Small machine builders keep asking us for an electric cylinder: a rod that pushes, pulls and lifts like an air cylinder but stops wherever the program says. I want us to make one and sell it without a motor, because they already have their own. Those are 750 W servos with a NEMA 34 face (73 mm pilot, four M5 on a 69.6 mm square, flange 8 to 13 mm thick) and a 14 mm shaft with a 5 mm key. They give 2.39 N m at 3,000 rpm, are up to 180 mm long, and take 350 N of side pull on the shaft. The drives can be capped at 5 N m.

It needs 150 mm of stroke, 2,550 N both ways at rated motor torque, and at least 200 mm/s. It must lift 250 kg straight up; for that they use motors with a brake. It should last a million full-load cycles, out and back. The rod mustn't twist more than half a degree either way, and its tip has to stand 100 N sideways at full stroke. Loads come with an M12 stud. With the motor on and the rod in, it has to fit in 420 mm long, 100 wide and 220 high. Without the motor it stays under 5 kg, so one person can mount it. Builders want to fix it, and their magnetic limit switches, anywhere along its length with the M5 and M6 nuts of their 25 mm series T-slot frames. It lives indoors in dusty shops, gets greased without being taken apart, and the builder fits the motor with hand tools.

Figure on 250 a year at a middle price: not the cheapest, but it can't be a luxury. We're a milling and turning shop working in small lots. I'll pay for one simple tool, but not for moulds or casting patterns.

The designer's answer:

**From motor torque to thrust**

The motor gives 2.39 N m and the rod must give 2,550 N. With a ball screw and belt at 85% efficiency, a 5 mm lead gives 2π × 2.39 × 0.85 / 0.005 = 2,550 N, and 3,000 rpm gives 250 mm/s. A 10 mm lead would halve the thrust. A plain trapezoidal screw at about 40% efficiency would give some 1,200 N. So it is a ball screw with 5 mm lead.

Driven 1:1, the rod would miss its 2,550 N by the seal friction. So the belt gears down, from 22 teeth on the motor to 24 on the screw: 2,550 × 24 / 22 = 2,780 N at the nut, which leaves 230 N for the seals, and 229 mm/s.

Lifting 250 kg takes 2,453 N, plus about 11 N for the rod itself. That leaves 316 N for seal friction. A 0.1 s ramp to full speed adds 250 × 2.29 = 573 N, which the motor's short-time torque must supply: about 3.1 N m with the rotating parts, an estimate. At 5 N m the geared screw could push 5,830 N against a stop. I set the drive's cap at 4.5 N m, which holds it to 5,240 N, and check the thrust path at that figure.

A million cycles of 0.3 m is 300 km. A 16 x 5 screw with a 10.5 kN nut lasts (10.5 / 2.55)³ × 5 km = 349 km at full thrust.

**Where the motor goes**

With the motor in line, 180 mm of motor would follow about 320 mm of actuator, far over 420 mm. I fold it back: a plate at the rear carries the motor above the barrel, and a belt behind the plate joins the two shafts. With the rod home, the length is then 366.5 mm. The price is a belt, two pulleys and a cover.

The shafts are 92.5 mm apart. With pulleys of 22 and 24 teeth and 5 mm pitch that takes a 300 mm belt (2 × 92.5 + 23 × 5), and it leaves 24.5 mm between an 86 mm motor and the barrel for brackets in the top slots.

**Tightening the belt without an idler**

An idler would add a bearing and a bracket. Instead the motor slides 3 mm, from 91.5 to 94.5 mm centres. Its screws pass through short slots into steel nuts, which slide in pockets in the plate's back and are held in by the cover's rim.

On a 35 mm pitch circle, rated torque pulls 2.39 / 0.0175 = 137 N. I set each strand to 100 N, so both stay taut up to 200 × 0.0175 = 3.5 N m. The motor shaft then carries 200 N, rising to 257 N at the 4.5 N m cap. The 16 mm wide belt should bear about 6 N m at full speed.

The screw pulley has a flange on each side and guides the belt. The motor pulley has none, so the belt slips over its open end. It is keyed and clamped on the motor's shaft and runs on the motor's own bearings.

**A barrel that is body, guide and mounting rail**

A round tube with tie rods needs no tool, but it has no slots for nuts and nothing to stop the rod turning. One extruded 6063 section gives all of that: a 43 mm bore, two inside tracks, eight T-slots and four screw ports in 75 x 50 mm. The die is the one tool, and 250 barrels use 58.5 m a year.

A flanged ball nut would not pass the bore, so the nut is cylindrical with a threaded nose. It screws into an aluminium carrier, which also takes the rod, a guide band, two acetal shoes and two switch magnets. The shoes take the screw's torque at about 24 mm radius: 2.39 × 24 / 22 / (2 × 0.024) = 54 N each. With 0.1 mm of play they let the rod twist 0.12 degrees either way.

**Holding the rod straight**

The rod is a 34 mm chromed C45 tube with a 24 mm bore, which clears the 16 mm screw. Its weakest section is the relief beside the rear thread, 27.8 over 24 mm: 5,240 N on 155 mm² is 34 MPa.

A 28 mm bronze bush in the front cap and the band on the carrier guide it. At the outer stop they are 62 mm apart, centre to centre, and the tip is 207.5 mm ahead of the bush. So 100 N sideways puts 335 N on the band and 435 N on the bush, or 0.46 MPa over the bush's 34 x 28 mm. An acetal bush on the screw's free end slides inside the rod and steadies the screw.

**Carrying the thrust**

Two sealed angular contact bearings, 12 x 32 x 10, sit back to back in a block between plate and barrel. They go in from the barrel's side, so pushing loads a solid shoulder: 5,240 N over π × 32 × 3 mm is 17 MPa in shear. Pulling loads a threaded steel retainer. A steel collar spreads the load from the screw's grooved shoulder over the inner ring. The four rear M6 screws share the push, 1,310 N each at 4.5 N m.

**Making 250 a year**

Cap, block, plate and cover are milled from 6061. Castings would need patterns and would still have to be bored. Seats that must line up are cut in one set-up, such as the block's bearing seat, retainer thread and barrel spigot. Round steel and bronze pieces are turned. Both pulleys are cut from toothed aluminium bar, so we cut no teeth. The slot nuts are laser cut, then drilled and tapped in a jig.

We buy the ball screw with machined ends, bearings, locknut, belt, wiper, guide strip, magnets, breather, nipple, warning label and standard fasteners.

**Dust, air and wires**

A polyurethane wiper cleans the rod. The carrier works as a piston, so air passes along a groove in each shoe and leaves through a sintered plug in the barrel. There is no wiring inside. Motor leads go straight to the buyer's drive, and switches clamp in the T-slots.

**Building and servicing it**

Bearings, retainer and screw go into the block first, then carrier, rod and rod end. The barrel slides over them, and the plate is bolted through the block into it. The cap goes on with bush and wiper in place, its spigot loose enough to settle on the rod before its screws are tightened. Pulleys, belt, slot nuts and cover come last. The motor pulley and belt ship loose.

The buyer clamps the pulley on the motor's shaft, starts the four screws with the cover still on, then takes the cover off to fit and tighten the belt. With the rod home, the breather is unscrewed and a needle nozzle through its port greases the ball nut. A flush nipple in the cap feeds the rod bush. Both are due every 100 km.

**Check against the brief**

- Stroke 150 mm: met, with 5 mm of overtravel at each end; but limit switches that must stop a full load from full speed would take 6.5 mm of the stroke at each end.
- Thrust 2,550 N: to be tested. By calculation the 2,780 N at the nut leaves 230 N for seal friction; neither that friction nor the 85% is measured yet.
- Speed 200 mm/s: met, 229 at 3,000 rpm.
- 250 kg upright: to be tested. By calculation rated torque lifts it at steady speed, if the 85% holds and seal friction stays under 316 N; the ramp needs more than rated torque.
- A million cycles: to be tested. The ball nut's rated life is 349 km against 300, and falls to 300 with 130 N of seal friction on top of the full thrust, and to 269, a miss, with the 230 N allowed for. So friction must stay under 130 N, or the nut needs 10.9 kN. The bearings' rated life is an estimated 600 km; belt, bush and shoes have no figure yet.
- Twist: met when new, 0.12 degrees nominal and 0.24 with the track at its widest (+0.1 mm), against 0.5. Some 0.1 mm of shoe wear would use up the rest, so that wear is to be measured in the life test.
- 100 N sideways: met on bearing pressure, 0.46 MPa on the bush and 335 / (43 x 6) = 1.3 MPa on the band, where bronze and filled PTFE bear 7 or more; wear is to be tested.
- Motor face, key and M12 thread: met, with a 73.1 mm opening, M5 nuts on a 69.6 mm square, 25 mm screws for flanges of 8 to 13 mm, a 14 mm bore with a 5 mm keyway, and M12 tapped 18 mm deep.
- Motor shaft pull: met, 257 N against 350.
- Size: met, 366.5 x 89 x 198 mm against 420 x 100 x 220.
- Mass: about 4.4 kg estimated against 5; to be weighed.
- T-slot mounting: cap and block close the slots' ends, so the M5 and M6 nuts must be the kind that turns in through the mouth; these fit anywhere along the barrel. They hold the thrust only by friction, so how many it takes is to be tested; for full thrust the cap has four M5 threads for a flange. Switching through the barrel wall is to be tested.
- Greasing without taking it apart: met; only the breather plug comes out.
- Fitting with hand tools: to be tested, since the slot nuts' corners overlap their pockets by only 0.2 mm to stop them turning.
- Dust: wiper and breather filter are to be tested.
- Tooling: met, one extrusion die.
- Price: not costed.

A weak spot I can't accept unguarded:
- The motor's brake holds an upright load only through the belt: if the belt breaks, the load drops, so nobody may stand under it. A label on top of the front cap says so, and has the builder fence off the space below and prop the load before anyone reaches in; the manual must say the same. Whether builders can do both is still to be asked; if not, the screw needs a brake of its own.

Other weak spots:
- Above 3.5 N m the slack strand goes loose and the belt could jump a tooth. This is open until it is tested at 4.5 N m, or each strand is set to 129 N, which loads the shaft with 258 N.
- The 3 mm rubber bumpers are for slow overruns. A full load at full speed carries 6.6 J and needs 11.5 mm to stop in 0.1 s, so switches must act 6.5 mm before the overtravel, inside the stroke. That isn't solved: the overtravel must grow to 11.5 mm, or builders must agree to slow the rod near its ends.
- Play lets the tip move about 0.25 mm each way at full stroke. Larger side loads need an outside guide.

design.py (build123d, millimetres) builds the pieces and their assembly, and ends with product, the parts list, where each made piece names the folder of its shop programs. Its other words: bodies: what moves as one, the first standing still; joins: how the copies of a body hold; joints: a tree, each at 0 in the pose drawn; flexible: thin and springy; stops: copies that meet at the end of a range; couples: gears, screws, belts and cables; order: each copy with the way it comes from, and how far; show: about six seconds of the product at work; stands: false if it is held, hung or bolted down; mounted: what a wall, door or bench holds; hosted: borne by the machine named in part_of; part_of: the larger machine; in_place: wound, tied or threaded where it sits; yearly: how many are made in a year; spec: the ratings, loads, sizes and flows of such a product; tools: tool points with their payload; unit: two parts of one bought reducer or screw. Part 1 of 2:

FILE: design.py
"""Electric rod actuator: 16 x 5 ball screw, 150 stroke, fold-back belt drive, NEMA 34 face for a 14 keyed shaft, sold without motor."""
import math

from build123d import *


# Each piece has its z along the actuator, toward the rod's tip, and its y up.
# A station (_AT) is a distance forward of the motor plate's front face.

# Axes and ratings
AXIS_HEIGHT = 45.5
CENTRES = 92.5  # screw axis to motor axis
LEAD = 5
STROKE, OVERTRAVEL = 150, 5
EXTENDED = 20
MOTOR_TORQUE, EFFICIENCY = 2.39, 0.85  # N m of the buyer's 750 W motor
TEETH, SCREW_TEETH = 22, 24  # motor pulley and screw pulley
GEARING = SCREW_TEETH / TEETH
SEAL_FRICTION = 230  # N, the room that the gearing leaves for it
THRUST = round(2 * math.pi * MOTOR_TORQUE * EFFICIENCY * GEARING / LEAD * 1000, -1) - SEAL_FRICTION
PAYLOAD = 250  # kg, upright; a 0.1 s ramp takes 3.1 N m of the motor's peak, a cycle 1.9 r.m.s.
INPUT_LIMIT = 4.5  # N m, to be set in the buyer's drive; the belt bears 6 at 3000 rpm and 11 at rest
SIDE_LOAD = 100  # N at the tip, between rod bush and guide band
# The ball nut (Ca 10.5 kN) sets the life: 350 km at full thrust, 2800 km at half of it.

# Threads, holes and fits
PITCH = {3: 0.5, 4: 0.7, 5: 0.8, 6: 1, 12: 1.75}  # metric coarse
TAP_DRILL = {3: 2.5, 4: 3.3, 5: 4.2, 6: 5, 12: 10.2}
CLEARANCE = {3: 3.4, 4: 4.5, 5: 5.5, 6: 6.6}
FINE_PITCH = 1.5  # rod, ball nut and retainer threads
RELIEF_W, RELIEF_DEPTH, RELIEF_OVER = 3, 1.1, 0.4  # thread run-outs
EDGE, FINE_EDGE = 0.5, 0.3  # lead-ins and broken edges
THREAD_MOUTH, OPEN_MOUTH = 0.2, 0.7  # countersinks of hidden and of open tapped holes
PRESS, SLIP, PILOT_PLAY = 0.07, 0.05, 0.2  # on the diameter; the cap has play so that it centres itself on the rod
DOWEL_D, DOWEL_L, DOWEL_X = 4, 12, 32.5  # ISO 2338
PLATE_DOWEL_X = -DOWEL_X
DOWEL_PRESS_D, DOWEL_SLIP_D, DOWEL_DEPTH = 3.98, 4.1, 8  # reamed
PIN_HOLE_D, PIN_HOLE_DEPTH = 3, 4  # for pin spanners
SET_SCREW_D, SET_SCREW_L = 4, 4  # on the ball nut

# Greasing, from the far side. With the rod at home, a needle nozzle through the barrel's port meets the carrier's funnel.
# The port's plug is a filter, through which the barrel breathes along its tracks.
PORT_THREAD, PORT_PITCH, PLUG_L = 8, 1, 8  # DIN 906
FUNNEL_D, FUNNEL_Z, FEED_D = 5, 11.5, 2.5
GREASE_W, GREASE_DEPTH = 3, 0.6  # ring grooves, so that neither nut nor bush needs clocking
NIPPLE_THREAD, NIPPLE_L, NIPPLE_AF, NIPPLE_HEAD = 6, 6.5, 7, 3  # DIN 3405 A, for the rod bush
NIPPLE_CBORE_D, NIPPLE_CBORE_DEPTH, NIPPLE_THREAD_L = 13, 3.5, 9

# Barrel: a 25-series T-slot section
BODY_W, BODY_H, BODY_CHAMFER = 75, 50, 0.8
BARREL_L, BARREL_CORNER = 234, 2
TIE_X, TIE_Y, TIE_D, TIE_CBORE_D = 50, 25, 6, 11  # the screws at both ends, on the slots' grid
TIE_L, TIE_THREAD, TIE_CBORE_DEPTH = 45, 20, 6.4
SLOT_W, SLOT_LIP, SLOT_ROUND = 6.5, 2, 0.5
SLOT_ROOM_W, SLOT_ROOM_H, SLOT_FLOOR_W, SLOT_DEPTH = 13, 1.6, 6, 7.5
FLUTE_PITCH, FLUTE_W, FLUTE_FLOOR_W, FLUTE_DEPTH = 18.5, 10.5, 9.7, 0.4  # two shallow flutes in each broad face
BARREL_BORE, BORE_LEAD = 43, 0.4  # drawn to H10 like a cylinder tube
TRACK_W, TRACK_SPAN = 10.3, 54  # anti-rotation grooves, drawn to +0.1 with the bore
SPIGOT_D, CAP_SPIGOT_L, BLOCK_SPIGOT_L, SEAT_DEPTH = 44, 3, 5, 5.5  # cap and block centre in the barrel

# Rod and rod end
ROD_D, ROD_FIT_D, CHROME_UM = 34, 33.94, 20  # ground small by its chrome
ROD_BORE = 24
ROD_OUT = 28  # chrome ahead of the cap
ROD_THREAD, ROD_THREAD_L = 30, 14
HOOK_HOLE_D, HOOK_HOLE_Z = 4, 5.5  # for a DIN 1810 B spanner, behind the bush all through the stroke; they vent the tube too
ROD_LEAD_L, ROD_LEAD = 1, 0.4  # lead-in for bush and wiper
END_THREAD, END_THREAD_L = 26, 16
END_AF, END_D, END_HEX_L, END_NOSE = 30, 33, 12, 2
END_GROOVE_D, END_GROOVE_W, END_COLLAR_L = 29.5, 1.3, 2.2
END_L = END_HEX_L + END_GROOVE_W + END_COLLAR_L
LOAD_THREAD, LOAD_THREAD_L = 12, 18  # M12 for eyes, clevises and couplers

# Front cap, rod bush and wiper
CAP_L = 35
FLANGE_X, FLANGE_Y, FLANGE_THREAD, FLANGE_THREAD_L = 66, 42, 5, 10  # for a front flange
BUSH_D, BUSH_BORE, BUSH_L, CAP_LAND_D = 39, 34.1, 28, 35  # the press closes the bore by 0.05
WIPER_OPENING, WIPER_LIP = 38, 0.5
WIPER_D, WIPER_W, WIPER_WALL, WIPER_GRIP = 42, 5, 1.5, 0.5  # it grips both rod and groove
LABEL_L, LABEL_W, LABEL_T = 25, 60, 0.5  # on the cap's top, ahead of the motor

# Bearing block and thrust bearings
BLOCK_L = 26
PLATE_SPIGOT_D, PLATE_SPIGOT_L = 40, 6
THRUST_BORE, THRUST_D, THRUST_W = 12, 32, 10  # sealed 7201 B, a matched pair back to back: clamped solid, it has its preload
THRUST_INNER_D, THRUST_AT, SHOULDER_BORE = 18.4, -3, 26.5
RETAINER_L, RETAINER_THREAD, RETAINER_THREAD_L, RETAINER_BORE = 14, 36, 7, 22
TAP_RELIEF_W = 5  # takes the whole lead of the tap, so that the retainer runs free onto the bearings
RETAINER_NOSE_D, RETAINER_RECESS, RETAINER_PIN_CIRCLE = 31.6, 1, 28
SPACER_D, SPACER_BORE, SPACER_L, COLLAR_L = 18, 12.1, 2, 8  # spacer and thrust collar, on either side of the inner rings
LOCKNUT_D, LOCKNUT_L, LOCKNUT_PITCH = 22, 8, 1
BUMPER_T, REAR_BUMPER_D, FRONT_BUMPER_D = 3, 32, 41  # 90 Shore A

# Ball screw, nut and carrier
SCREW_D, BALL_D, BALL_CIRCLE = 16, 3.2, 16.4
SEAT_D, TIP_L, TIP_AT = 10, 19, 242
TIP_AF, TIP_FLAT_L = 8, 6  # a spanner holds the screw here while the locknut is tightened
CLIP_GROOVE_D, CLIP_D, CLIP_T = 8, 16, 1  # DIN 6799
TIP_BUSH_D, TIP_BUSH_BORE, TIP_BUSH_L, TIP_BUSH_PLAY = 23.5, 10.1, 10, 0.2
NUT_D, NUT_L, NUT_THREAD, NUT_THREAD_L = 32.5, 30, 26, 12
CARRIER_D, CARRIER_L, SKIRT_D, SKIRT_L = 42, 50, 32.6, 20
CARRIER_AF, FLAT_W, FLAT_Z, SET_SCREW_Z = 36, 14, 28, 16.5  # spanner flats
BAND_W, BAND_T, BAND_GAP = 6, 1.45, 2  # guide strip 1.5 -0.02/-0.08, the rod's rear bearing: 0.1 of play in the bore
BAND_GROOVE_D, BAND_GROOVE_W, BAND_Z = 40, 6.2, 5
SHOE_W, SHOE_L, SHOE_H, SHOE_FLOOR, SHOE_Z = 10.2, 21, 9.9, 17, 37.5  # 0.1 of play in its track
AIR_WAY_W, AIR_WAY_DEPTH = 5, 2  # along each shoe, past the piston
MAGNET_SIDE, MAGNET_POCKET, MAGNET_FLOOR, MAGNET_Z = 8, 10, 18, 20.5  # a cube with its poles along the rod
POCKET_ROUND = 3

# Motor plate
PLATE_W, PLATE_H, PLATE_T = 89, 198, 12
PILOT_D, MOTOR_SQUARE, MOTOR_THREAD = 73.1, 69.6, 5  # NEMA 34
MOTOR_SCREW_L = 25  # for a motor flange of 8 to 13
TENSION = 3  # the motor slides by this much to tighten the belt
SLACK = 1  # the share of that slide below the belt's own centres, to slip the belt on
SLOT_Y = CENTRES - SLACK + TENSION / 2
SLOT_NUT_W, SLOT_NUT_L, SLOT_NUT_T, SLOT_NUT_PLAY = 13, 9, 5, 0.2  # in pockets of the plate's back, captive under the cover's rim
SLOT_POCKET_DEPTH = SLOT_NUT_T + SLOT_NUT_PLAY
FOOT_PITCH, FOOT_HEIGHT, FOOT_THREAD = 72, 9, 6  # mounting holes

# Belt cover
COVER_W, COVER_H, COVER_DEPTH, COVER_Y = 85, 180, 31, 60.5
COVER_CUT_X, COVER_CUT_Y, COVER_ROUND = 12, 15, 3
RECESS_PITCH, RECESS_L, RECESS_FLOOR_L, RECESS_DEPTH, RECESS_ROUND = 56, 26, 16, 4, 4.2
COVER_WALL, COVER_INSIDE_R, BOSS_D, PILLAR_D = 2.5, 4.2, 12, 13
COVER_THREAD, COVER_SCREW_X, COVER_TOP_Y, COVER_MIDDLE_Y = 5, 19, 144, 43.5
COVER_LOW_Y, COVER_SCREW_L, COVER_CBORE_D, COVER_CBORE_DEPTH = -21.5, 35, 9.5, 5.4
COVER_SCREWS = [(0, COVER_MIDDLE_Y)] + [(side * COVER_SCREW_X, y) for y in (COVER_TOP_Y, COVER_LOW_Y) for side in (-1, 1)]
COVER_DOWELS = [(side * DOWEL_X, COVER_Y - RECESS_PITCH / 2) for side in (-1, 1)]

# Belt stage: AT5, geared down 24:22
BELT_PITCH, BELT_W, BELT_BACK = 5, 16, 1.5
TOOTH_H, TOOTH_ROOT_W, TOOTH_TIP_W = 1.2, 3.6, 2.5
PULLEY_D, SCREW_PULLEY_D, PULLEY_W, PULLEY_PIN_CIRCLE = 33.8, 37, 18, 22
GAP_DEPTH, GAP_ROOT_W, GAP_TOP_W = 1.25, 2.7, 3.85
BELT_LEAN = math.asin((SCREW_PULLEY_D - PULLEY_D) / 2 / CENTRES)  # of each strand, toward the smaller pulley
PULLEY_FLANGE_D, PULLEY_FLANGE_T, PULLEY_FLANGE_BORE, FLARE = 42, 1.2, 10.1, 0.4  # the rim falls away from the belt
KEY_W, KEY_L, KEY_SUNK, KEYWAY_TO = 3, 14, 1.8, 6.4  # DIN 6885 on a 10 shaft
WASHER_T, WASHER_SPIGOT_L, WASHER_PIN_HOLE_D, END_SCREW_D, END_SCREW_L = 3, 1, 3.5, 4, 12
KEY_FROM_TAIL = 1
TAIL_SHORT = 2  # the shaft ends inside its pulley, so that the end screw clamps pulley and flange on the locknut

# Motor pulley: overhung on the motor's shaft, without flanges, its clamp hub toward the motor
MOTOR_SHAFT_D, MOTOR_KEY_W, MOTOR_KEYWAY_TO = 14, 5, 9.3  # NEMA 34 shaft with a DIN 6885 key; 12.7 and 15.875 are bored to order
MOTOR_PULLEY_W, HUB_D, HUB_L, SLIT_W = 21, 31, 9, 1
CLAMP_THREAD, CLAMP_SCREW_L, CLAMP_Y, CLAMP_SEAT, CLAMP_SEAT_W = 3, 12, 11, 3.5, 6
MOTOR_PULLEY_L = MOTOR_PULLEY_W + HUB_L
CLAMP_Z = MOTOR_PULLEY_L - (HUB_L - SLIT_W) / 2

# Stations
CAP_AT = BLOCK_L + BARREL_L
COLLAR_AT = THRUST_AT + 2 * THRUST_W
REAR_BUMPER_AT = COLLAR_AT + RETAINER_L
BLOCK_THREAD_AT = REAR_BUMPER_AT - RETAINER_THREAD_L
NUT_AT = REAR_BUMPER_AT + BUMPER_T + EXTENDED
CARRIER_AT = NUT_AT + NUT_L - SKIRT_L
ROD_AT = CARRIER_AT + CARRIER_L
END_AT = CAP_AT + CAP_L + ROD_OUT
ROD_L = END_AT - ROD_AT
BUSH_AT = CAP_AT - CAP_SPIGOT_L
NIPPLE_AT = BUSH_AT + BUSH_L / 2
PORT_AT = CARRIER_AT - EXTENDED + OVERTRAVEL + FUNNEL_Z
WIPER_AT = CAP_AT + CAP_L - WIPER_WALL - WIPER_W
LOCKNUT_AT = THRUST_AT - SPACER_L - LOCKNUT_L
SEAT_AT = LOCKNUT_AT + EDGE
PULLEY_AT = LOCKNUT_AT - PULLEY_FLANGE_T - PULLEY_W
TAIL_AT = PULLEY_AT + TAIL_SHORT
KEY_AT = TAIL_AT + KEY_FROM_TAIL + KEY_L / 2
WASHER_AT = PULLEY_AT - WASHER_T
CLIP_AT = TIP_AT + TIP_BUSH_L + TIP_BUSH_PLAY
BELT_AT = PULLEY_AT + (PULLEY_W - BELT_W) / 2
MOTOR_PULLEY_AT = BELT_AT - (MOTOR_PULLEY_W - BELT_W) / 2
TRAVEL = [-EXTENDED, STROKE + 2 * OVERTRAVEL - EXTENDED]

UP = (Align.CENTER, Align.CENTER, Align.MIN)
DOWN = (Align.CENTER, Align.CENTER, Align.MAX)


def corners(width, height, y=0):
    """The four corners of a hole pattern."""
    return [(sx * width / 2, y + sy * height / 2) for sx, sy in ((1, 1), (-1, 1), (-1, -1), (1, -1))]


TIES = corners(TIE_X, TIE_Y)
FLANGE_HOLES = corners(FLANGE_X, FLANGE_Y)
FEET = [(side * FOOT_PITCH / 2, FOOT_HEIGHT - AXIS_HEIGHT) for side in (-1, 1)]
MOTOR_SCREWS = corners(MOTOR_SQUARE, MOTOR_SQUARE, CENTRES)
MOTOR_SLOTS = corners(MOTOR_SQUARE, MOTOR_SQUARE, SLOT_Y)
PULLEY_PINS = [(0, side * PULLEY_PIN_CIRCLE / 2) for side in (-1, 1)]
CARRIER_THREAD_Z = CARRIER_L - ROD_THREAD_L


def front(z):
    """A plane that looks toward the rod's tip."""
    return Plane.XY.offset(z)


def rear(z):
    """A plane that looks backwards, with the piece's own x."""
    return Plane((0, 0, z), x_dir=(1, 0, 0), z_dir=(0, 0, -1))


def beside(x, z, y=0):
    """A plane that looks sideways, away from the axis; its x runs along the actuator."""
    return Plane((x, y, z), x_dir=(0, 0, 1), z_dir=(math.copysign(1, x), 0, 0))


def over(y, z):
    """A plane that looks up or down, away from the axis; its x runs along the actuator."""
    return Plane((0, y, z), x_dir=(0, 0, 1), z_dir=(0, math.copysign(1, y), 0))


def from_rear(points):
    """Points of the piece as they lie on a plane that looks backwards."""
    return [(x, -y) for x, y in points]


def half_section(*outline):
    """The half section of a round piece, from (diameter, z) corners."""
    with BuildSketch(Plane.XZ) as sketch:
        with BuildLine():
            Polyline([(d / 2, z) for d, z in outline], close=True)
        make_face()
    return sketch.sketch


def sleeve(outside, bore, length, edge=EDGE):
    """The half section of a plain ring with all four edges broken."""
    return half_section((bore + 2 * edge, 0), (outside - 2 * edge, 0), (outside, edge), (outside, length - edge),
                        (outside - 2 * edge, length), (bore + 2 * edge, length), (bore, length - edge), (bore, edge))


def groove_section(small, large, z, width):
    """The half section of a ring groove between two diameters, centred on z."""
    return half_section((small, z - width / 2), (large, z - width / 2), (large, z + width / 2), (small, z + width / 2))


def drilled_depth(thread, depth):
    """A blind thread is drilled three pitches deeper."""
    return depth + 3 * PITCH[thread]


def body_outline():
    """The outline of cap and bearing block."""
    with BuildSketch() as sketch:
        Rectangle(BODY_W, BODY_H)
        chamfer(sketch.vertices(), BODY_CHAMFER)
    return sketch.sketch


def barrel_section():
    """The extruded section: eight T-slots, four screw ports, the bore and its two tracks."""
    with BuildSketch() as slot:
        half = [(SLOT_W / 2, 1), (SLOT_W / 2, -SLOT_LIP), (SLOT_ROOM_W / 2, -SLOT_LIP),
                (SLOT_ROOM_W / 2, -SLOT_LIP - SLOT_ROOM_H), (SLOT_FLOOR_W / 2, -SLOT_DEPTH)]
        Polygon(*[(-x, y) for x, y in half], *half[::-1], align=None)
    with BuildSketch() as sketch:
        Rectangle(BODY_W, BODY_H)
        for x, y in TIES:
            with Locations(Location((x, math.copysign(BODY_H / 2, y)), 0 if y > 0 else 180),
                           Location((math.copysign(BODY_W / 2, x), y), -90 if x > 0 else 90)):
                add(slot.sketch, mode=Mode.SUBTRACT)
        fillet([v for v in sketch.vertices() if abs(v.X) + abs(v.Y) > (BODY_W + BODY_H) / 2 - 0.1], BARREL_CORNER)
        Circle(BARREL_BORE / 2, mode=Mode.SUBTRACT)
        Rectangle(TRACK_SPAN, TRACK_W, mode=Mode.SUBTRACT)
        fillet([v for v in sketch.vertices() if abs(v.X) + abs(v.Y) < (BODY_W + BODY_H) / 2 - BARREL_CORNER - 0.1], SLOT_ROUND)
        with PolarLocations(BODY_H / 2, 2, start_angle=90), GridLocations(0, FLUTE_PITCH, 1, 2):
            Polygon((-FLUTE_DEPTH, -FLUTE_FLOOR_W / 2), (0, -FLUTE_W / 2), (0, FLUTE_W / 2), (-FLUTE_DEPTH, FLUTE_FLOOR_W / 2), align=None, mode=Mode.SUBTRACT)
        with Locations(TIES):
            Circle(TAP_DRILL[TIE_D] / 2, mode=Mode.SUBTRACT)
    return sketch.sketch


def track_outline(over_size=0):
    with BuildSketch() as sketch:
        RectangleRounded(TRACK_SPAN + 2 * over_size, TRACK_W + 2 * over_size, SLOT_ROUND + over_size)
    return sketch.sketch


def make_barrel():
    with BuildPart() as barrel:
        extrude(barrel_section(), BARREL_L)
        for end in (rear(0), front(BARREL_L)):
            with Locations(end):
                CounterSinkHole(SPIGOT_D / 2, SPIGOT_D / 2 + EDGE, SEAT_DEPTH, 90)
                with Locations((0, 0, -SEAT_DEPTH)):  # lead-in for the guide band
                    CounterSinkHole(BARREL_BORE / 2 - EDGE, BARREL_BORE / 2 + BORE_LEAD, 2 * EDGE, 90)
                with Locations(TIES):
                    CounterSinkHole(TIE_D / 2, TIE_D / 2 + THREAD_MOUTH, TIE_THREAD, 90)
                with Locations((DOWEL_X, 0)):
                    CounterSinkHole(DOWEL_SLIP_D / 2, DOWEL_D / 2 + FINE_EDGE, DOWEL_DEPTH, 90)
            with BuildSketch(end):  # lead-in for the shoes
                add(track_outline(EDGE))
            extrude(amount=-1.5 * EDGE, taper=45, mode=Mode.SUBTRACT)
        with Locations(beside(-BODY_W / 2, PORT_AT - BLOCK_L)):
            CounterSinkHole(PORT_THREAD / 2, PORT_THREAD / 2 + FINE_EDGE, BODY_W / 2, 90)
    return barrel.part


def make_front_cap():
    with BuildPart() as cap:
        extrude(body_outline(), CAP_L)
        chamfer(cap.edges().group_by(Axis.Z)[-1], FINE_EDGE)
        Cylinder((SPIGOT_D - PILOT_PLAY) / 2, CAP_SPIGOT_L, align=DOWN)
        chamfer(cap.edges().sort_by(Axis.Z)[0], EDGE)
        bush_end, groove = BUSH_L - CAP_SPIGOT_L, WIPER_AT - CAP_AT
        revolve(half_section((0, -CAP_SPIGOT_L), (BUSH_D + 2 * EDGE, -CAP_SPIGOT_L), (BUSH_D, EDGE - CAP_SPIGOT_L), (BUSH_D, bush_end),
                             (CAP_LAND_D, bush_end), (CAP_LAND_D, groove), (WIPER_D, groove), (WIPER_D, groove + WIPER_W),
                             (WIPER_OPENING, groove + WIPER_W), (WIPER_OPENING, CAP_L - FINE_EDGE), (WIPER_OPENING + 2 * FINE_EDGE, CAP_L), (0, CAP_L)),
                Axis.Z, mode=Mode.SUBTRACT)
        with Locations(front(CAP_L)):
            with Locations(TIES):
                Hole(CLEARANCE[TIE_D] / 2, CAP_L)
                CounterSinkHole(TIE_CBORE_D / 2, TIE_CBORE_D / 2 + FINE_EDGE, TIE_CBORE_DEPTH, 90)
            with Locations(FLANGE_HOLES):
                Hole(TAP_DRILL[FLANGE_THREAD] / 2, drilled_depth(FLANGE_THREAD, FLANGE_THREAD_L))
                CounterSinkHole(FLANGE_THREAD / 2, FLANGE_THREAD / 2 + OPEN_MOUTH, FLANGE_THREAD_L, 90)
        with Locations(rear(0)), Locations((DOWEL_X, 0)):
            CounterSinkHole(DOWEL_PRESS_D / 2, DOWEL_D / 2 + FINE_EDGE, DOWEL_DEPTH, 90)
        with Locations(beside(-BODY_W / 2, NIPPLE_AT - CAP_AT)):
            Hole(TAP_DRILL[NIPPLE_THREAD] / 2, BODY_W / 2)
            CounterBoreHole(NIPPLE_THREAD / 2, NIPPLE_CBORE_D / 2, NIPPLE_CBORE_DEPTH, NIPPLE_CBORE_DEPTH + NIPPLE_THREAD_L)
    return cap.part


def make_bearing_block():
    """The bearings go in from the barrel's side, so that pushing loads a solid shoulder."""
    core, top = RETAINER_THREAD - FINE_PITCH, BLOCK_L + BLOCK_SPIGOT_L
    relief, relief_at = RETAINER_THREAD + RELIEF_OVER, BLOCK_THREAD_AT - TAP_RELIEF_W
    with BuildPart() as block:
        extrude(body_outline(), BLOCK_L)
        Cylinder((PLATE_SPIGOT_D - PILOT_PLAY) / 2, PLATE_SPIGOT_L, align=DOWN)
        with Locations(front(BLOCK_L)):
            Cylinder((SPIGOT_D - SLIP) / 2, BLOCK_SPIGOT_L, align=UP)
        chamfer([block.edges().sort_by(Axis.Z)[k] for k in (0, -1)], EDGE)
        revolve(half_section((0, -PLATE_SPIGOT_L), (SHOULDER_BORE, -PLATE_SPIGOT_L), (SHOULDER_BORE, THRUST_AT), (THRUST_D, THRUST_AT),
                             (THRUST_D, COLLAR_AT - EDGE), (THRUST_D + 2 * EDGE, COLLAR_AT), (core, COLLAR_AT), (core, relief_at),
                             (relief, relief_at), (relief, BLOCK_THREAD_AT),
                             (RETAINER_THREAD, BLOCK_THREAD_AT), (RETAINER_THREAD, top - FINE_EDGE), (RETAINER_THREAD + 2 * FINE_EDGE, top), (0, top)),
                Axis.Z, mode=Mode.SUBTRACT)
        for end, x in ((front(BLOCK_L), DOWEL_X), (rear(0), PLATE_DOWEL_X)):
            with Locations(end), Locations((x, 0)):
                CounterSinkHole(DOWEL_PRESS_D / 2, DOWEL_D / 2 + FINE_EDGE, DOWEL_DEPTH, 90)
        with Locations(rear(0)), Locations(TIES):
            CounterSinkHole(CLEARANCE[TIE_D] / 2, CLEARANCE[TIE_D] / 2 + FINE_EDGE, BLOCK_L, 90)
    return block.part


def plate_outline():
    with BuildSketch() as sketch:
        with Locations((0, PLATE_H / 2 - AXIS_HEIGHT)):
            Rectangle(PLATE_W, PLATE_H)
        chamfer(sketch.vertices(), EDGE)
    return sketch.sketch


def motor_opening():
    """The NEMA 34 pilot, drawn out for tensioning."""
    with BuildSketch() as sketch:
        with Locations((0, SLOT_Y)):
            SlotCenterToCenter(TENSION, PILOT_D, rotation=90)
    return sketch.sketch


def motor_slots():
    with BuildSketch() as sketch:
        with Locations(MOTOR_SLOTS):
            SlotCenterToCenter(TENSION, CLEARANCE[MOTOR_THREAD], rotation=90)
    return sketch.sketch


def slot_pocket():
    """A slot nut slides in it with the motor, and can't turn."""
    with BuildSketch() as sketch:
        RectangleRounded(SLOT_NUT_W + 2 * SLOT_NUT_PLAY, SLOT_NUT_L + 2 * SLOT_NUT_PLAY + TENSION, POCKET_ROUND)
    return sketch.sketch


def make_motor_plate():
    with BuildPart() as plate:
        extrude(plate_outline(), -PLATE_T)
        extrude(motor_opening(), -PLATE_T, mode=Mode.SUBTRACT)
        chamfer(plate.edges().group_by(Axis.Z)[-1] + plate.edges().group_by(Axis.Z)[0], FINE_EDGE)
        extrude(motor_slots(), -PLATE_T, mode=Mode.SUBTRACT)
        CounterSinkHole(PLATE_SPIGOT_D / 2, PLATE_SPIGOT_D / 2 + EDGE, PLATE_T, 90)
        with Locations(COVER_SCREWS):
            CounterSinkHole(COVER_THREAD / 2, COVER_THREAD / 2 + OPEN_MOUTH, PLATE_T, 90)
        with Locations(FEET):
            CounterSinkHole(FOOT_THREAD / 2, FOOT_THREAD / 2 + OPEN_MOUTH, PLATE_T, 90)
        with Locations((PLATE_DOWEL_X, 0)):
            CounterSinkHole(DOWEL_SLIP_D / 2, DOWEL_D / 2 + FINE_EDGE, DOWEL_DEPTH, 90)
        with BuildSketch(front(-PLATE_T)), Locations(MOTOR_SLOTS):
            add(slot_pocket())
        extrude(amount=SLOT_POCKET_DEPTH, mode=Mode.SUBTRACT)
        with Locations(rear(-PLATE_T)):
            with Locations(TIES):
                CounterBoreHole(CLEARANCE[TIE_D] / 2, TIE_CBORE_D / 2, TIE_CBORE_DEPTH, PLATE_T)
            with Locations(from_rear(COVER_DOWELS)):
                CounterSinkHole(DOWEL_PRESS_D / 2, DOWEL_D / 2 + FINE_EDGE, DOWEL_DEPTH, 90)
    return plate.part


def cover_outline():
    """Cut-off corners, and two recesses in each side."""
    x, y = COVER_W / 2, COVER_H / 2
    quarter = [(x, (RECESS_PITCH - RECESS_L) / 2), (x - RECESS_DEPTH, (RECESS_PITCH - RECESS_FLOOR_L) / 2),
               (x - RECESS_DEPTH, (RECESS_PITCH + RECESS_FLOOR_L) / 2), (x, (RECESS_PITCH + RECESS_L) / 2),
               (x, y - COVER_CUT_Y), (x - COVER_CUT_X, y)]
    side = [(u, -v) for u, v in quarter[::-1]] + quarter
    with BuildSketch() as sketch:
        with Locations((0, COVER_Y)):
            Polygon(*side, *[(-u, -v) for u, v in side], align=None)
        floors = [v for v in sketch.vertices() if abs(abs(v.X) - x + RECESS_DEPTH) < 0.01]
        crests = [v for v in sketch.vertices() if v not in floors]
        fillet(floors, RECESS_ROUND)
        fillet([v for v in sketch.vertices() if any((Vector(v) - Vector(c)).length < 0.01 for c in crests)], COVER_ROUND)
    return sketch.sketch


def cover_room():
    """The belt's room: an even wall, with bosses for the screws and dowels"""
    with BuildSketch() as sketch:
        add(cover_outline())
        offset(amount=-COVER_WALL)
        for u, v in COVER_SCREWS[1:]:
            with Locations((u, v + math.copysign(BOSS_D, v))):
                SlotCenterToCenter(2 * BOSS_D, BOSS_D, rotation=90, mode=Mode.SUBTRACT)
        for u, v in COVER_DOWELS:
            with Locations((u + math.copysign(BOSS_D, u), v)):
                SlotCenterToCenter(2 * BOSS_D, 2 * DOWEL_D, mode=Mode.SUBTRACT)
        offset(amount=-COVER_INSIDE_R)
        offset(amount=COVER_INSIDE_R)
        with Locations(COVER_SCREWS[0]):
            Circle(PILLAR_D / 2, mode=Mode.SUBTRACT)
    return sketch.sketch


def make_belt_cover():
    with BuildPart() as cover:
        extrude(cover_outline(), -COVER_DEPTH)
        chamfer(cover.edges().group_by(Axis.Z)[0], EDGE)
        extrude(cover_room(), COVER_WALL - COVER_DEPTH, mode=Mode.SUBTRACT)
        with Locations(rear(-COVER_DEPTH)), Locations(from_rear(COVER_SCREWS)):
            CounterBoreHole(CLEARANCE[COVER_THREAD] / 2, COVER_CBORE_D / 2, COVER_CBORE_DEPTH, COVER_DEPTH)
        with Locations(COVER_DOWELS):
            CounterSinkHole(DOWEL_SLIP_D / 2, DOWEL_D / 2 + FINE_EDGE, DOWEL_DEPTH, 90)
    return cover.part


def slot_nut_outline():
    with BuildSketch() as sketch:
        RectangleRounded(SLOT_NUT_W, SLOT_NUT_L, POCKET_ROUND)
    return sketch.sketch


def make_slot_nut():
    """Takes a motor screw; its top bears on its pocket's floor"""
    with BuildPart() as nut:
        extrude(slot_nut_outline(), SLOT_NUT_T)
        with Locations(front(SLOT_NUT_T)):
            CounterSinkHole(MOTOR_THREAD / 2, MOTOR_THREAD / 2 + THREAD_MOUTH, SLOT_NUT_T, 90)
    return nut.part


def make_rod():
    """Chromed tube; z = 0 is the shoulder that seats on the nut carrier."""
    relief, bore_thread = ROD_THREAD - 2 * RELIEF_DEPTH, ROD_L - END_THREAD_L - FINE_PITCH
    with BuildPart() as rod:
        revolve(half_section((ROD_BORE + 2 * EDGE, -ROD_THREAD_L), (relief, -ROD_THREAD_L), (ROD_THREAD, RELIEF_DEPTH - ROD_THREAD_L),
                             (ROD_THREAD, -RELIEF_W), (relief, -RELIEF_W), (relief, 0), (ROD_FIT_D - 2 * FINE_EDGE, 0), (ROD_FIT_D, FINE_EDGE),
                             (ROD_FIT_D, ROD_L - ROD_LEAD_L), (ROD_FIT_D - 2 * ROD_LEAD, ROD_L), (END_THREAD + 2 * FINE_EDGE, ROD_L), (END_THREAD, ROD_L - FINE_EDGE),
                             (END_THREAD, bore_thread), (END_THREAD + RELIEF_OVER, bore_thread), (END_THREAD + RELIEF_OVER, bore_thread - RELIEF_W),
                             (ROD_BORE, bore_thread - RELIEF_W), (ROD_BORE, EDGE - ROD_THREAD_L)), Axis.Z)
        with Locations([over(side * ROD_FIT_D / 2, HOOK_HOLE_Z) for side in (1, -1)]):
            CounterSinkHole(HOOK_HOLE_D / 2, HOOK_HOLE_D / 2 + EDGE, ROD_D / 2, 90)
    return rod.part


def make_rod_end():
    """Bush and wiper pass over it; z = 0 is the face that seats on the rod."""
    relief, hexagon = END_THREAD - 2 * RELIEF_DEPTH, END_L - END_HEX_L
    with BuildPart() as end:
        revolve(half_section((0, -END_THREAD_L), (relief, -END_THREAD_L), (END_THREAD, RELIEF_DEPTH - END_THREAD_L), (END_THREAD, -RELIEF_W),
                             (relief, -RELIEF_W), (relief, 0), (ROD_FIT_D - 2 * FINE_EDGE, 0), (ROD_FIT_D, FINE_EDGE), (ROD_FIT_D, END_COLLAR_L - EDGE),
                             (END_D, END_COLLAR_L), (END_GROOVE_D, END_COLLAR_L), (END_GROOVE_D, hexagon), (END_D, hexagon), (END_D, END_L - END_NOSE),
                             (END_D - 2 * END_NOSE, END_L), (0, END_L)), Axis.Z)
        with BuildSketch(front(hexagon)):
            Circle(END_D)
            RegularPolygon(END_AF / 2, 6, major_radius=False, rotation=30, mode=Mode.SUBTRACT)
        extrude(amount=END_HEX_L, mode=Mode.SUBTRACT)
        with Locations(front(END_L)):
            Hole(TAP_DRILL[LOAD_THREAD] / 2, drilled_depth(LOAD_THREAD, LOAD_THREAD_L))
            CounterSinkHole(LOAD_THREAD / 2, LOAD_THREAD / 2 + FINE_EDGE, LOAD_THREAD_L, 90)
    return end.part


def shoe_outline(under_size=0):
    with BuildSketch() as sketch:
        RectangleRounded(SHOE_L - under_size, SHOE_W - under_size, POCKET_ROUND - under_size / 2)
    return sketch.sketch


def side_pockets():
    """Outline, floor and place of the carrier's pockets for a shoe, which is pressed in, and for a magnet."""
    with BuildSketch() as square:
        RectangleRounded(MAGNET_POCKET, MAGNET_POCKET, POCKET_ROUND)
    return {"shoe": (shoe_outline(PRESS), SHOE_FLOOR, SHOE_Z), "magnet": (square.sketch, MAGNET_FLOOR, MAGNET_Z)}


def make_nut_carrier():
    """The piston: joins ball nut and rod, and carries guide band, shoes and switch magnets"""
    relief, relief_z = ROD_THREAD + RELIEF_OVER, CARRIER_THREAD_Z - RELIEF_W
    with BuildPart() as carrier:
        revolve(half_section((SKIRT_D + 2 * EDGE, 0), (CARRIER_D - 2 * EDGE, 0), (CARRIER_D, EDGE), (CARRIER_D, CARRIER_L - EDGE),
                             (CARRIER_D - 2 * EDGE, CARRIER_L), (ROD_THREAD + 2 * THREAD_MOUTH, CARRIER_L), (ROD_THREAD, CARRIER_L - THREAD_MOUTH),
                             (ROD_THREAD, CARRIER_THREAD_Z), (relief, CARRIER_THREAD_Z), (relief, relief_z),
                             (NUT_THREAD, relief_z), (NUT_THREAD, SKIRT_L + THREAD_MOUTH), (NUT_THREAD + 2 * THREAD_MOUTH, SKIRT_L),
                             (SKIRT_D, SKIRT_L), (SKIRT_D, EDGE)), Axis.Z)
        revolve(groove_section(BAND_GROOVE_D, CARRIER_D, BAND_Z, BAND_GROOVE_W), Axis.Z, mode=Mode.SUBTRACT)
        revolve(groove_section(SKIRT_D, SKIRT_D + 2 * GREASE_DEPTH, FUNNEL_Z, GREASE_W), Axis.Z, mode=Mode.SUBTRACT)
        for side in (1, -1):
            for pocket, floor, z in side_pockets().values():
                with BuildSketch(beside(side * floor, z)):
                    add(pocket)
                extrude(amount=CARRIER_D / 2, mode=Mode.SUBTRACT)
            with Locations(over(side * CARRIER_AF / 2, FLAT_Z)):
                Box(FLAT_W, CARRIER_D, CARRIER_D, align=UP, mode=Mode.SUBTRACT)
        with Locations(over(CARRIER_D / 2, SET_SCREW_Z)):
            Hole(SET_SCREW_D / 2, CARRIER_D / 4)
        with Locations(beside(-CARRIER_D / 2, FUNNEL_Z)):
            CounterSinkHole(FEED_D / 2, FUNNEL_D / 2, CARRIER_D / 4, 90)
    return carrier.part


def make_guide_shoe():
    with BuildPart() as shoe:
        extrude(shoe_outline(), SHOE_H)
        chamfer(shoe.edges().group_by(Axis.Z)[-1] + shoe.edges().group_by(Axis.Z)[0], EDGE)
        with Locations(front(SHOE_H)):
            Box(SHOE_L, AIR_WAY_W, AIR_WAY_DEPTH, align=DOWN, mode=Mode.SUBTRACT)
    return shoe.part


def make_rod_bush():
    with BuildPart() as bush:
        revolve(sleeve(BUSH_D + PRESS, BUSH_BORE, BUSH_L), Axis.Z)
        for d in (ROD_D, BUSH_D):
            revolve(groove_section(d - 2 * GREASE_DEPTH, d + 2 * GREASE_DEPTH, BUSH_L / 2, GREASE_W), Axis.Z, mode=Mode.SUBTRACT)
        with Locations([over(side * BUSH_D / 2, BUSH_L / 2) for side in (1, -1)]):
            Hole(FEED_D / 2, BUSH_D / 4)
    return bush.part


def make_tip_bush():
    with BuildPart() as bush:
        revolve(sleeve(TIP_BUSH_D, TIP_BUSH_BORE, TIP_BUSH_L), Axis.Z)
    return bush.part


def make_bearing_retainer():
    """Threaded ring that clamps the outer rings; z = 0 is the face with the pin holes"""
    length, lead_in = RETAINER_L, RETAINER_THREAD - 2 * RELIEF_DEPTH
    with BuildPart() as ring:
        revolve(half_section((RETAINER_BORE, 0), (RETAINER_THREAD, 0), (RETAINER_THREAD, RETAINER_THREAD_L - RELIEF_DEPTH),
                             (lead_in, RETAINER_THREAD_L), (RETAINER_NOSE_D, RETAINER_THREAD_L), (RETAINER_NOSE_D, length - FINE_EDGE),
                             (RETAINER_NOSE_D - 2 * FINE_EDGE, length), (SHOULDER_BORE, length), (SHOULDER_BORE, length - RETAINER_RECESS),
                             (RETAINER_BORE, length - RETAINER_RECESS)), Axis.Z)
        with Locations(rear(0)), PolarLocations(RETAINER_PIN_CIRCLE / 2, 4):
            Hole(PIN_HOLE_D / 2, PIN_HOLE_DEPTH)
    return ring.part


def spacer_ring(length):
    with BuildPart() as ring:
        with BuildSketch():
            Circle(SPACER_D / 2)
            Circle(SPACER_BORE / 2, mode=Mode.SUBTRACT)
        extrude(amount=length)
        chamfer(ring.edges().group_by(Axis.Z)[-1], FINE_EDGE)
    return ring.part


def make_bearing_spacer():
    return spacer_ring(SPACER_L)


def make_thrust_collar():
    """Spreads the thrust from the screw's grooved shoulder over the whole inner ring"""
    return spacer_ring(COLLAR_L)


def tooth_gaps(teeth=TEETH, outside=PULLEY_D, start=0):
    """The AT5 gaps round a pulley, cut out past its rim."""
    top = outside / 2
    root, rim = top - GAP_DEPTH, top + EDGE
    with BuildSketch() as sketch:
        with PolarLocations(0, teeth, start):
            Polygon((root, -GAP_ROOT_W / 2), (top, -GAP_TOP_W / 2), (rim, -GAP_TOP_W / 2),
                    (rim, GAP_TOP_W / 2), (top, GAP_TOP_W / 2), (root, GAP_ROOT_W / 2), align=None)
    return sketch.sketch


def pulley_section(teeth=TEETH, outside=PULLEY_D):
    """The toothed bar that a pulley is made of."""
    with BuildSketch() as sketch:
        Circle(outside / 2)
        add(tooth_gaps(teeth, outside), mode=Mode.SUBTRACT)
    return sketch.sketch


def make_screw_pulley():
    with BuildPart() as pulley:
        revolve(sleeve(SCREW_PULLEY_D, SEAT_D, PULLEY_W, FINE_EDGE), Axis.Z)
        extrude(tooth_gaps(SCREW_TEETH, SCREW_PULLEY_D, 180 / SCREW_TEETH), PULLEY_W, mode=Mode.SUBTRACT)  # the keyway lies under a tooth
        Box(KEYWAY_TO, KEY_W, PULLEY_W, align=(Align.MIN, Align.CENTER, Align.MIN), mode=Mode.SUBTRACT)
        with Locations(rear(0)), Locations(PULLEY_PINS):
            Hole(PIN_HOLE_D / 2, PIN_HOLE_DEPTH)
    return pulley.part


def clamp_seat():
    """The recess for the clamp screw's head, open toward the rim."""
    with BuildSketch() as sketch:
        with Locations((0, CLAMP_SEAT_W)):
            SlotCenterToCenter(2 * CLAMP_SEAT_W, CLAMP_SEAT_W, rotation=90)
    return sketch.sketch


def make_motor_pulley():
    """Keyed and clamped on the motor's shaft; a cross slit frees one half of the hub as a jaw"""
    width, length = MOTOR_PULLEY_W, MOTOR_PULLEY_L
    with BuildPart() as pulley:
        revolve(half_section((MOTOR_SHAFT_D + 2 * FINE_EDGE, 0), (PULLEY_D - 2 * EDGE, 0), (PULLEY_D, EDGE), (PULLEY_D, width - FINE_EDGE),
                             (PULLEY_D - 2 * FINE_EDGE, width), (HUB_D, width), (HUB_D, length - FINE_EDGE), (HUB_D - 2 * FINE_EDGE, length),
                             (MOTOR_SHAFT_D + 2 * EDGE, length), (MOTOR_SHAFT_D, length - EDGE), (MOTOR_SHAFT_D, FINE_EDGE)), Axis.Z)
        extrude(tooth_gaps(), width, mode=Mode.SUBTRACT)
        Box(MOTOR_KEYWAY_TO, MOTOR_KEY_W, length, align=(Align.MIN, Align.CENTER, Align.MIN), mode=Mode.SUBTRACT)
        with Locations((SLIT_W / 2, 0, width)):
            Box(HUB_D, 2 * HUB_D, SLIT_W, align=(Align.MAX, Align.CENTER, Align.MIN), mode=Mode.SUBTRACT)
            Box(SLIT_W, HUB_D, HUB_L, align=(Align.MAX, Align.MIN, Align.MIN), mode=Mode.SUBTRACT)
        seat = beside(-CLAMP_SEAT, CLAMP_Z, CLAMP_Y)
        with BuildSketch(seat):
            add(clamp_seat())
        extrude(amount=HUB_D / 2, mode=Mode.SUBTRACT)
        with Locations(seat):
            Hole(CLEARANCE[CLAMP_THREAD] / 2, CLAMP_SEAT)
            Hole(CLAMP_THREAD / 2, HUB_D)
    return pulley.part


def make_pulley_flange():
    """Its flared face, at the top, guides the belt"""
    with BuildPart() as flange:
        revolve(half_section((PULLEY_FLANGE_BORE, 0), (PULLEY_FLANGE_D, 0), (PULLEY_FLANGE_D, PULLEY_FLANGE_T - FLARE),
                             (SCREW_PULLEY_D, PULLEY_FLANGE_T), (PULLEY_FLANGE_BORE, PULLEY_FLANGE_T)), Axis.Z)
    return flange.part


def flat_ring(outside, bore, thickness):
    with BuildPart() as ring:
        with BuildSketch():
            Circle(outside / 2)
            Circle(bore / 2, mode=Mode.SUBTRACT)
        extrude(amount=thickness)
    return ring.part


FRONT_BUMPER_RING = (FRONT_BUMPER_D, ROD_D + 0.2, BUMPER_T)
REAR_BUMPER_RING = (REAR_BUMPER_D, RETAINER_BORE, BUMPER_T)


def make_front_bumper():
    return flat_ring(*FRONT_BUMPER_RING)


def make_rear_bumper():
    return flat_ring(*REAR_BUMPER_RING)


def make_pulley_washer():
    """Clamps the screw pulley and is its rear flange; a pin spanner reaches through it"""
    bore, spigot, length = CLEARANCE[END_SCREW_D], SEAT_D - SLIP, WASHER_T + WASHER_SPIGOT_L
    with BuildPart() as washer:
        revolve(half_section((bore, 0), (PULLEY_FLANGE_D, 0), (PULLEY_FLANGE_D, WASHER_T - FLARE), (SCREW_PULLEY_D, WASHER_T), (spigot, WASHER_T),
                             (spigot, length - FINE_EDGE), (spigot - 2 * FINE_EDGE, length), (bore, length)), Axis.Z)
        with Locations(rear(0)), Locations(PULLEY_PINS):
            Hole(WASHER_PIN_HOLE_D / 2, WASHER_T)
    return washer.part


# Bought pieces

def make_ball_screw():
    """Rolled 16 x 5 with machined ends, its track running out through both shoulders; its z is the station"""
    shoulder, tip = COLLAR_AT + COLLAR_L, TIP_AT + TIP_L
    with BuildPart() as screw:
        revolve(half_section((0, TAIL_AT), (SEAT_D - 2 * EDGE, TAIL_AT), (SEAT_D, TAIL_AT + EDGE), (SEAT_D, SEAT_AT), (THRUST_BORE, SEAT_AT),
                             (THRUST_BORE, shoulder), (SCREW_D, shoulder), (SCREW_D, TIP_AT), (SEAT_D, TIP_AT), (SEAT_D, CLIP_AT),
                             (CLIP_GROOVE_D, CLIP_AT), (CLIP_GROOVE_D, CLIP_AT + CLIP_T + SLIP), (SEAT_D, CLIP_AT + CLIP_T + SLIP),
                             (SEAT_D, tip - EDGE), (SEAT_D - 2 * EDGE, tip), (0, tip)), Axis.Z)
        with BuildSketch(Plane((SEAT_D / 2 - KEY_SUNK, 0, KEY_AT), x_dir=(0, 0, 1), z_dir=(1, 0, 0))):
            SlotOverall(KEY_L, KEY_W)
        extrude(amount=KEY_W, mode=Mode.SUBTRACT)
        with Locations(rear(TAIL_AT)):
            Hole(END_SCREW_D / 2, END_SCREW_L)
        with Locations(front(tip)), PolarLocations(SEAT_D / 2, 2):
            Box(SEAT_D - TIP_AF, SEAT_D, TIP_FLAT_L, align=DOWN, mode=Mode.SUBTRACT)
        with BuildSketch(Plane.XZ) as groove:
            with Locations((BALL_CIRCLE / 2, 0)):
                Circle(BALL_D / 2)
        turn = sweep(groove.sketch, Edge.make_helix(LEAD, LEAD, BALL_CIRCLE / 2), is_frenet=True, mode=Mode.PRIVATE)
        with Locations([front(z).location * Rot(0, 0, 90) for z in range(shoulder - LEAD, TIP_AT + LEAD, LEAD)]):
            add(turn, mode=Mode.SUBTRACT)
    return screw.part


def make_ball_nut():
    with BuildPart() as nut:
        revolve(half_section((SCREW_D + 0.1, 0), (NUT_D - 2 * EDGE, 0), (NUT_D, EDGE), (NUT_D, NUT_L - EDGE), (NUT_D - 2 * EDGE, NUT_L), (NUT_THREAD, NUT_L),
                             (NUT_THREAD, NUT_L + NUT_THREAD_L - 1), (NUT_THREAD - 2, NUT_L + NUT_THREAD_L), (SCREW_D + 0.1, NUT_L + NUT_THREAD_L)), Axis.Z)
        with PolarLocations(NUT_D / 2, 2, start_angle=90):  # spanner flats
            Box(2.5, NUT_D, NUT_L / 3, align=UP, mode=Mode.SUBTRACT)
        with Locations(beside(-NUT_D / 2, NUT_L - SKIRT_L + FUNNEL_Z)):  # grease hole
            Hole(FEED_D / 2, NUT_D / 2)
    return nut.part


def outer_ring(outside, inner_d, width):
    """A bearing's outer ring with its balls, cage and both seals."""
    side = (outside + inner_d) / 2
    with BuildPart() as ring:
        revolve(half_section((side, 0), (outside - 2 * FINE_EDGE, 0), (outside, FINE_EDGE), (outside, width - FINE_EDGE), (outside - 2 * FINE_EDGE, width), (side, width),
                             (side, width - FINE_EDGE), (inner_d + 0.1, width - FINE_EDGE), (inner_d + 0.1, FINE_EDGE), (side, FINE_EDGE)), Axis.Z)
    return ring.part


def make_thrust_outer_ring():
    return outer_ring(THRUST_D, THRUST_INNER_D, THRUST_W)


def make_thrust_inner_ring():
    return flat_ring(THRUST_INNER_D, THRUST_BORE, THRUST_W)


def make_locknut():
    with BuildPart() as nut:
        revolve(sleeve(LOCKNUT_D, THRUST_BORE, LOCKNUT_L), Axis.Z)
        with PolarLocations(LOCKNUT_D / 2, 4):
            Box(4, 3, LOCKNUT_L, align=UP, mode=Mode.SUBTRACT)
    return nut.part


def make_key():
    with BuildPart() as key:
        with BuildSketch():
            SlotOverall(KEY_L, KEY_W)
        extrude(amount=KEY_W)
    return key.part


def make_clip():
    with BuildPart() as clip:
        with BuildSketch():
            Circle(CLIP_D / 2)
            Circle(CLIP_GROOVE_D / 2, mode=Mode.SUBTRACT)
            Rectangle(CLIP_D, 0.85 * CLIP_GROOVE_D, align=(Align.MIN, Align.CENTER), mode=Mode.SUBTRACT)
        extrude(amount=CLIP_T)
    return clip.part


def belt_loop(back=0):
    """The outline round both pulleys, at a distance from them."""
    out, up = math.cos(BELT_LEAN), math.sin(BELT_LEAN)
    low, high = SCREW_PULLEY_D / 2 + back, PULLEY_D / 2 + back
    right = [(low * out, low * up), (high * out, CENTRES + high * up)]
    left = [(-x, y) for x, y in right]
    with BuildSketch() as sketch:
        with BuildLine():
            Line(right[0], right[1])
            ThreePointArc(right[1], (0, CENTRES + high), left[1])
            Line(left[1], left[0])
            ThreePointArc(left[0], (0, -low), right[0])
        make_face()
    return sketch.sketch


def make_belt():
    """AT5 belt round the screw's axis and the motor's"""
    lean = math.degrees(BELT_LEAN)
    with BuildSketch() as tooth:
        Polygon((-TOOTH_H, -TOOTH_TIP_W / 2), (0, -TOOTH_ROOT_W / 2), (BELT_BACK / 2, 0), (0, TOOTH_ROOT_W / 2), (-TOOTH_H, TOOTH_TIP_W / 2), align=None)
    with BuildPart() as belt:
        with BuildSketch():
            add(belt_loop(BELT_BACK))
            add(belt_loop(), mode=Mode.SUBTRACT)
            for k in range(int(CENTRES / BELT_PITCH) + 1):
                y = CENTRES - k * BELT_PITCH
                x = (SCREW_PULLEY_D / 2 - y * math.sin(BELT_LEAN)) / math.cos(BELT_LEAN)
                with Locations(Location((x, y, 0), (0, 0, lean)), Location((-x, y, 0), (0, 0, 180 - lean))):
                    add(tooth.sketch)
            for y, d, teeth, count, first in ((CENTRES, PULLEY_D, TEETH, TEETH // 2 - 1, 1),
                                              (0, SCREW_PULLEY_D, SCREW_TEETH, SCREW_TEETH // 2, SCREW_TEETH / 2 + 0.5)):
                with Locations((0, y)), PolarLocations(d / 2, count, first * 360 / teeth, count * 360 / teeth):
                    add(tooth.sketch)
        extrude(amount=BELT_W)
    return belt.part


def make_wiper():
    lip = WIPER_W + WIPER_WALL
    with BuildPart() as wiper:
        revolve(half_section((CAP_LAND_D, 0), (WIPER_D + WIPER_GRIP, 0), (WIPER_D + WIPER_GRIP, WIPER_W), (WIPER_OPENING - 0.1, WIPER_W), (WIPER_OPENING - 0.1, lip),
                             (ROD_D + 1, lip + WIPER_LIP), (ROD_FIT_D - WIPER_GRIP, lip + WIPER_LIP), (ROD_FIT_D, lip), (CAP_LAND_D, WIPER_W)), Axis.Z)
    return wiper.part


def make_guide_band():
    """A length of guide strip, wrapped into its groove with a scarfed gap"""
    with BuildPart() as band:
        revolve(sleeve(BAND_GROOVE_D + 2 * BAND_T, BAND_GROOVE_D, BAND_W, FINE_EDGE), Axis.Z)
        with Locations(over(-BAND_GROOVE_D / 2, BAND_W / 2)):
            Box(3 * BAND_W, BAND_GAP, 4 * BAND_T, rotation=(0, 0, 45), mode=Mode.SUBTRACT)
    return band.part


def make_breather_plug():
    """A socket plug with a sintered filter for its floor"""
    with BuildPart() as plug:
        Cylinder(PORT_THREAD / 2, PLUG_L, align=DOWN)
        chamfer(plug.edges().sort_by(Axis.Z)[0], EDGE)
        with BuildSketch():
            RegularPolygon(PORT_THREAD / 4, 6, major_radius=False)
        extrude(amount=-PLUG_L / 2, mode=Mode.SUBTRACT)
    return plug.part


def make_grease_nipple():
    """DIN 3405 A"""
    with BuildPart() as nipple:
        Cylinder(NIPPLE_THREAD / 2, NIPPLE_L, align=DOWN)
        chamfer(nipple.edges().sort_by(Axis.Z)[0], EDGE)
        with BuildSketch():
            RegularPolygon(NIPPLE_AF / 2, 6, major_radius=False)
        extrude(amount=NIPPLE_HEAD)
        with Locations(front(NIPPLE_HEAD)):
            CounterSinkHole(FEED_D / 2, FUNNEL_D / 2, NIPPLE_HEAD + NIPPLE_L, 90)
    return nipple.part

def make_magnet():
    with BuildPart() as magnet:
        Box(MAGNET_SIDE, MAGNET_SIDE, MAGNET_SIDE, align=UP)
        chamfer(magnet.edges(), FINE_EDGE)
    return magnet.part


def make_warning_label():
    with BuildPart() as label:
        Box(LABEL_L, LABEL_W, LABEL_T, align=UP)
    return label.part


def make_dowel():
    """ISO 2338."""
    with BuildPart() as pin:
        Cylinder(DOWEL_D / 2, DOWEL_L, align=UP)
        chamfer(pin.edges().filter_by(GeomType.CIRCLE), 0.4)
    return pin.part


def make_set_screw():
    """ISO 4026."""
    with BuildPart() as screw:
        Cylinder(SET_SCREW_D / 2, SET_SCREW_L, align=DOWN)
        chamfer(screw.edges().sort_by(Axis.Z)[0], EDGE)
        with BuildSketch():
            RegularPolygon(SET_SCREW_D / 4, 6, major_radius=False)
        extrude(amount=-SET_SCREW_L / 2, mode=Mode.SUBTRACT)
    return screw.part


def cap_screw(d, length):
    """ISO 4762."""
    head, key = {3: (5.5, 2.5), 4: (7, 3), 5: (8.5, 4), 6: (10, 5)}[d]
    with BuildPart() as screw:
        revolve(half_section((0, -length), (0.76 * d, -length), (d, 0.12 * d - length), (d, 0), (head, 0), (head, 0.9 * d), (0.9 * head, d), (0, d)), Axis.Z)
        with BuildSketch(front(d)):
            RegularPolygon(key / 2, 6, major_radius=False)
        extrude(amount=-0.55 * d, mode=Mode.SUBTRACT)
    return screw.part


def at(station, x=0, y=0):
    """The place of a piece, by its station and its offset from the screw's axis."""
    return Location((x, -station, AXIS_HEIGHT + y), (90, 0, 0))


def point(station, x=0, y=0):
    return [x, -station, AXIS_HEIGHT + y]


if __name__ == "__main__":
    TURNED_ROUND = Rot(180, 0, 0)
    tie_screw, dowel = cap_screw(TIE_D, TIE_L), make_dowel()
    motor_screw, cover_screw = cap_screw(MOTOR_THREAD, MOTOR_SCREW_L), cap_screw(COVER_THREAD, COVER_SCREW_L)
    shoe, magnet, slot_nut = make_guide_shoe(), make_magnet(), make_slot_nut()
    thrust_outer, thrust_inner = make_thrust_outer_ring(), make_thrust_inner_ring()
    dowels = [(CAP_AT, DOWEL_X, 0), *[(-PLATE_T, x, y) for x, y in COVER_DOWELS], (BLOCK_L, DOWEL_X, 0), (0, PLATE_DOWEL_X, 0)]
    assembly = Compound(children=[
        at(0) * make_bearing_block(),  # Bearing block-1
        at(BLOCK_L) * make_barrel(),  # Barrel-1
        at(CAP_AT) * make_front_cap(),  # Front cap-1
        at(0) * make_motor_plate(),  # Motor plate-1
        at(-PLATE_T) * make_belt_cover(),  # Belt cover-1
        at(BUSH_AT) * make_rod_bush(),  # Rod bush-1
        at(0) * beside(NIPPLE_CBORE_DEPTH - BODY_W / 2, NIPPLE_AT).location * make_grease_nipple(),  # Grease nipple-1
        at(0) * beside(-BODY_W / 2, PORT_AT).location * make_breather_plug(),  # Breather plug-1
        at(WIPER_AT) * make_wiper(),  # Wiper-1
        at(0) * over(BODY_H / 2, CAP_AT + CAP_L / 2).location * make_warning_label(),  # Warning label-1
        at(REAR_BUMPER_AT) * make_rear_bumper(),  # Rear bumper-1
        *[at(THRUST_AT + k * THRUST_W) * thrust_outer for k in (0, 1)],  # Thrust bearing outer ring
        at(REAR_BUMPER_AT) * TURNED_ROUND * make_bearing_retainer(),  # Bearing retainer-1
        *[at(CAP_AT + CAP_L - TIE_CBORE_DEPTH, x, y) * tie_screw for x, y in TIES],  # Cap screw
        *[at(TIE_CBORE_DEPTH - PLATE_T, x, y) * TURNED_ROUND * tie_screw for x, y in TIES],  # Plate screw
        *[at(COVER_CBORE_DEPTH - COVER_DEPTH - PLATE_T, x, y) * TURNED_ROUND * cover_screw for x, y in COVER_SCREWS],  # Cover screw
        *[at(0, x, y) * motor_screw for x, y in MOTOR_SCREWS],  # Motor screw
        *[at(SLOT_NUT_PLAY - PLATE_T, x, y) * slot_nut for x, y in MOTOR_SCREWS],  # Slot nut
        *[at(station - DOWEL_L / 2, x, y) * dowel for station, x, y in dowels],  # Dowel
        at(BELT_AT) * make_belt(),  # Belt-1
        at(MOTOR_PULLEY_AT, 0, CENTRES) * make_motor_pulley(),  # Motor pulley-1
        at(MOTOR_PULLEY_AT, 0, CENTRES) * beside(-CLAMP_SEAT, CLAMP_Z, CLAMP_Y).location * cap_screw(CLAMP_THREAD, CLAMP_SCREW_L),  # Clamp screw-1
        at(0) * make_ball_screw(),  # Ball screw-1
        *[at(THRUST_AT + k * THRUST_W) * thrust_inner for k in (0, 1)],  # Thrust bearing inner ring
        at(COLLAR_AT) * make_thrust_collar(),  # Thrust collar-1
        at(THRUST_AT - SPACER_L) * make_bearing_spacer(),  # Bearing spacer-1
        at(LOCKNUT_AT) * make_locknut(),  # Locknut-1
        at(KEY_AT, SEAT_D / 2 - KEY_SUNK) * Rot(0, 90, 0) * make_key(),  # Key-1
        at(PULLEY_AT) * make_screw_pulley(),  # Screw pulley-1
        at(LOCKNUT_AT) * TURNED_ROUND * make_pulley_flange(),  # Pulley flange-1
        at(WASHER_AT) * make_pulley_washer(),  # Pulley washer-1
        at(WASHER_AT) * TURNED_ROUND * cap_screw(END_SCREW_D, END_SCREW_L),  # Pulley screw-1
        at(TIP_AT + TIP_BUSH_PLAY / 2) * make_tip_bush(),  # Tip bush-1
        at(CLIP_AT) * make_clip(),  # Clip-1
        at(NUT_AT) * make_ball_nut(),  # Ball nut-1
        at(CARRIER_AT) * make_nut_carrier(),  # Nut carrier-1
        at(CARRIER_AT) * over(NUT_D / 2 + SET_SCREW_L, SET_SCREW_Z).location * make_set_screw(),  # Set screw-1
        at(CARRIER_AT + BAND_Z - BAND_W / 2) * make_guide_band(),  # Guide band-1
        *[at(CARRIER_AT) * beside(side * SHOE_FLOOR, SHOE_Z).location * shoe for side in (1, -1)],  # Guide shoe
        *[at(CARRIER_AT) * beside(side * MAGNET_FLOOR, MAGNET_Z).location * magnet for side in (1, -1)],  # Magnet
        at(ROD_AT) * make_rod(),  # Rod-1
        at(ROD_AT) * make_front_bumper(),  # Front bumper-1
        at(END_AT) * make_rod_end(),  # Rod end-1
    ])


def copies(name, count):
    return [f"{name}-{k + 1}" for k in range(count)]
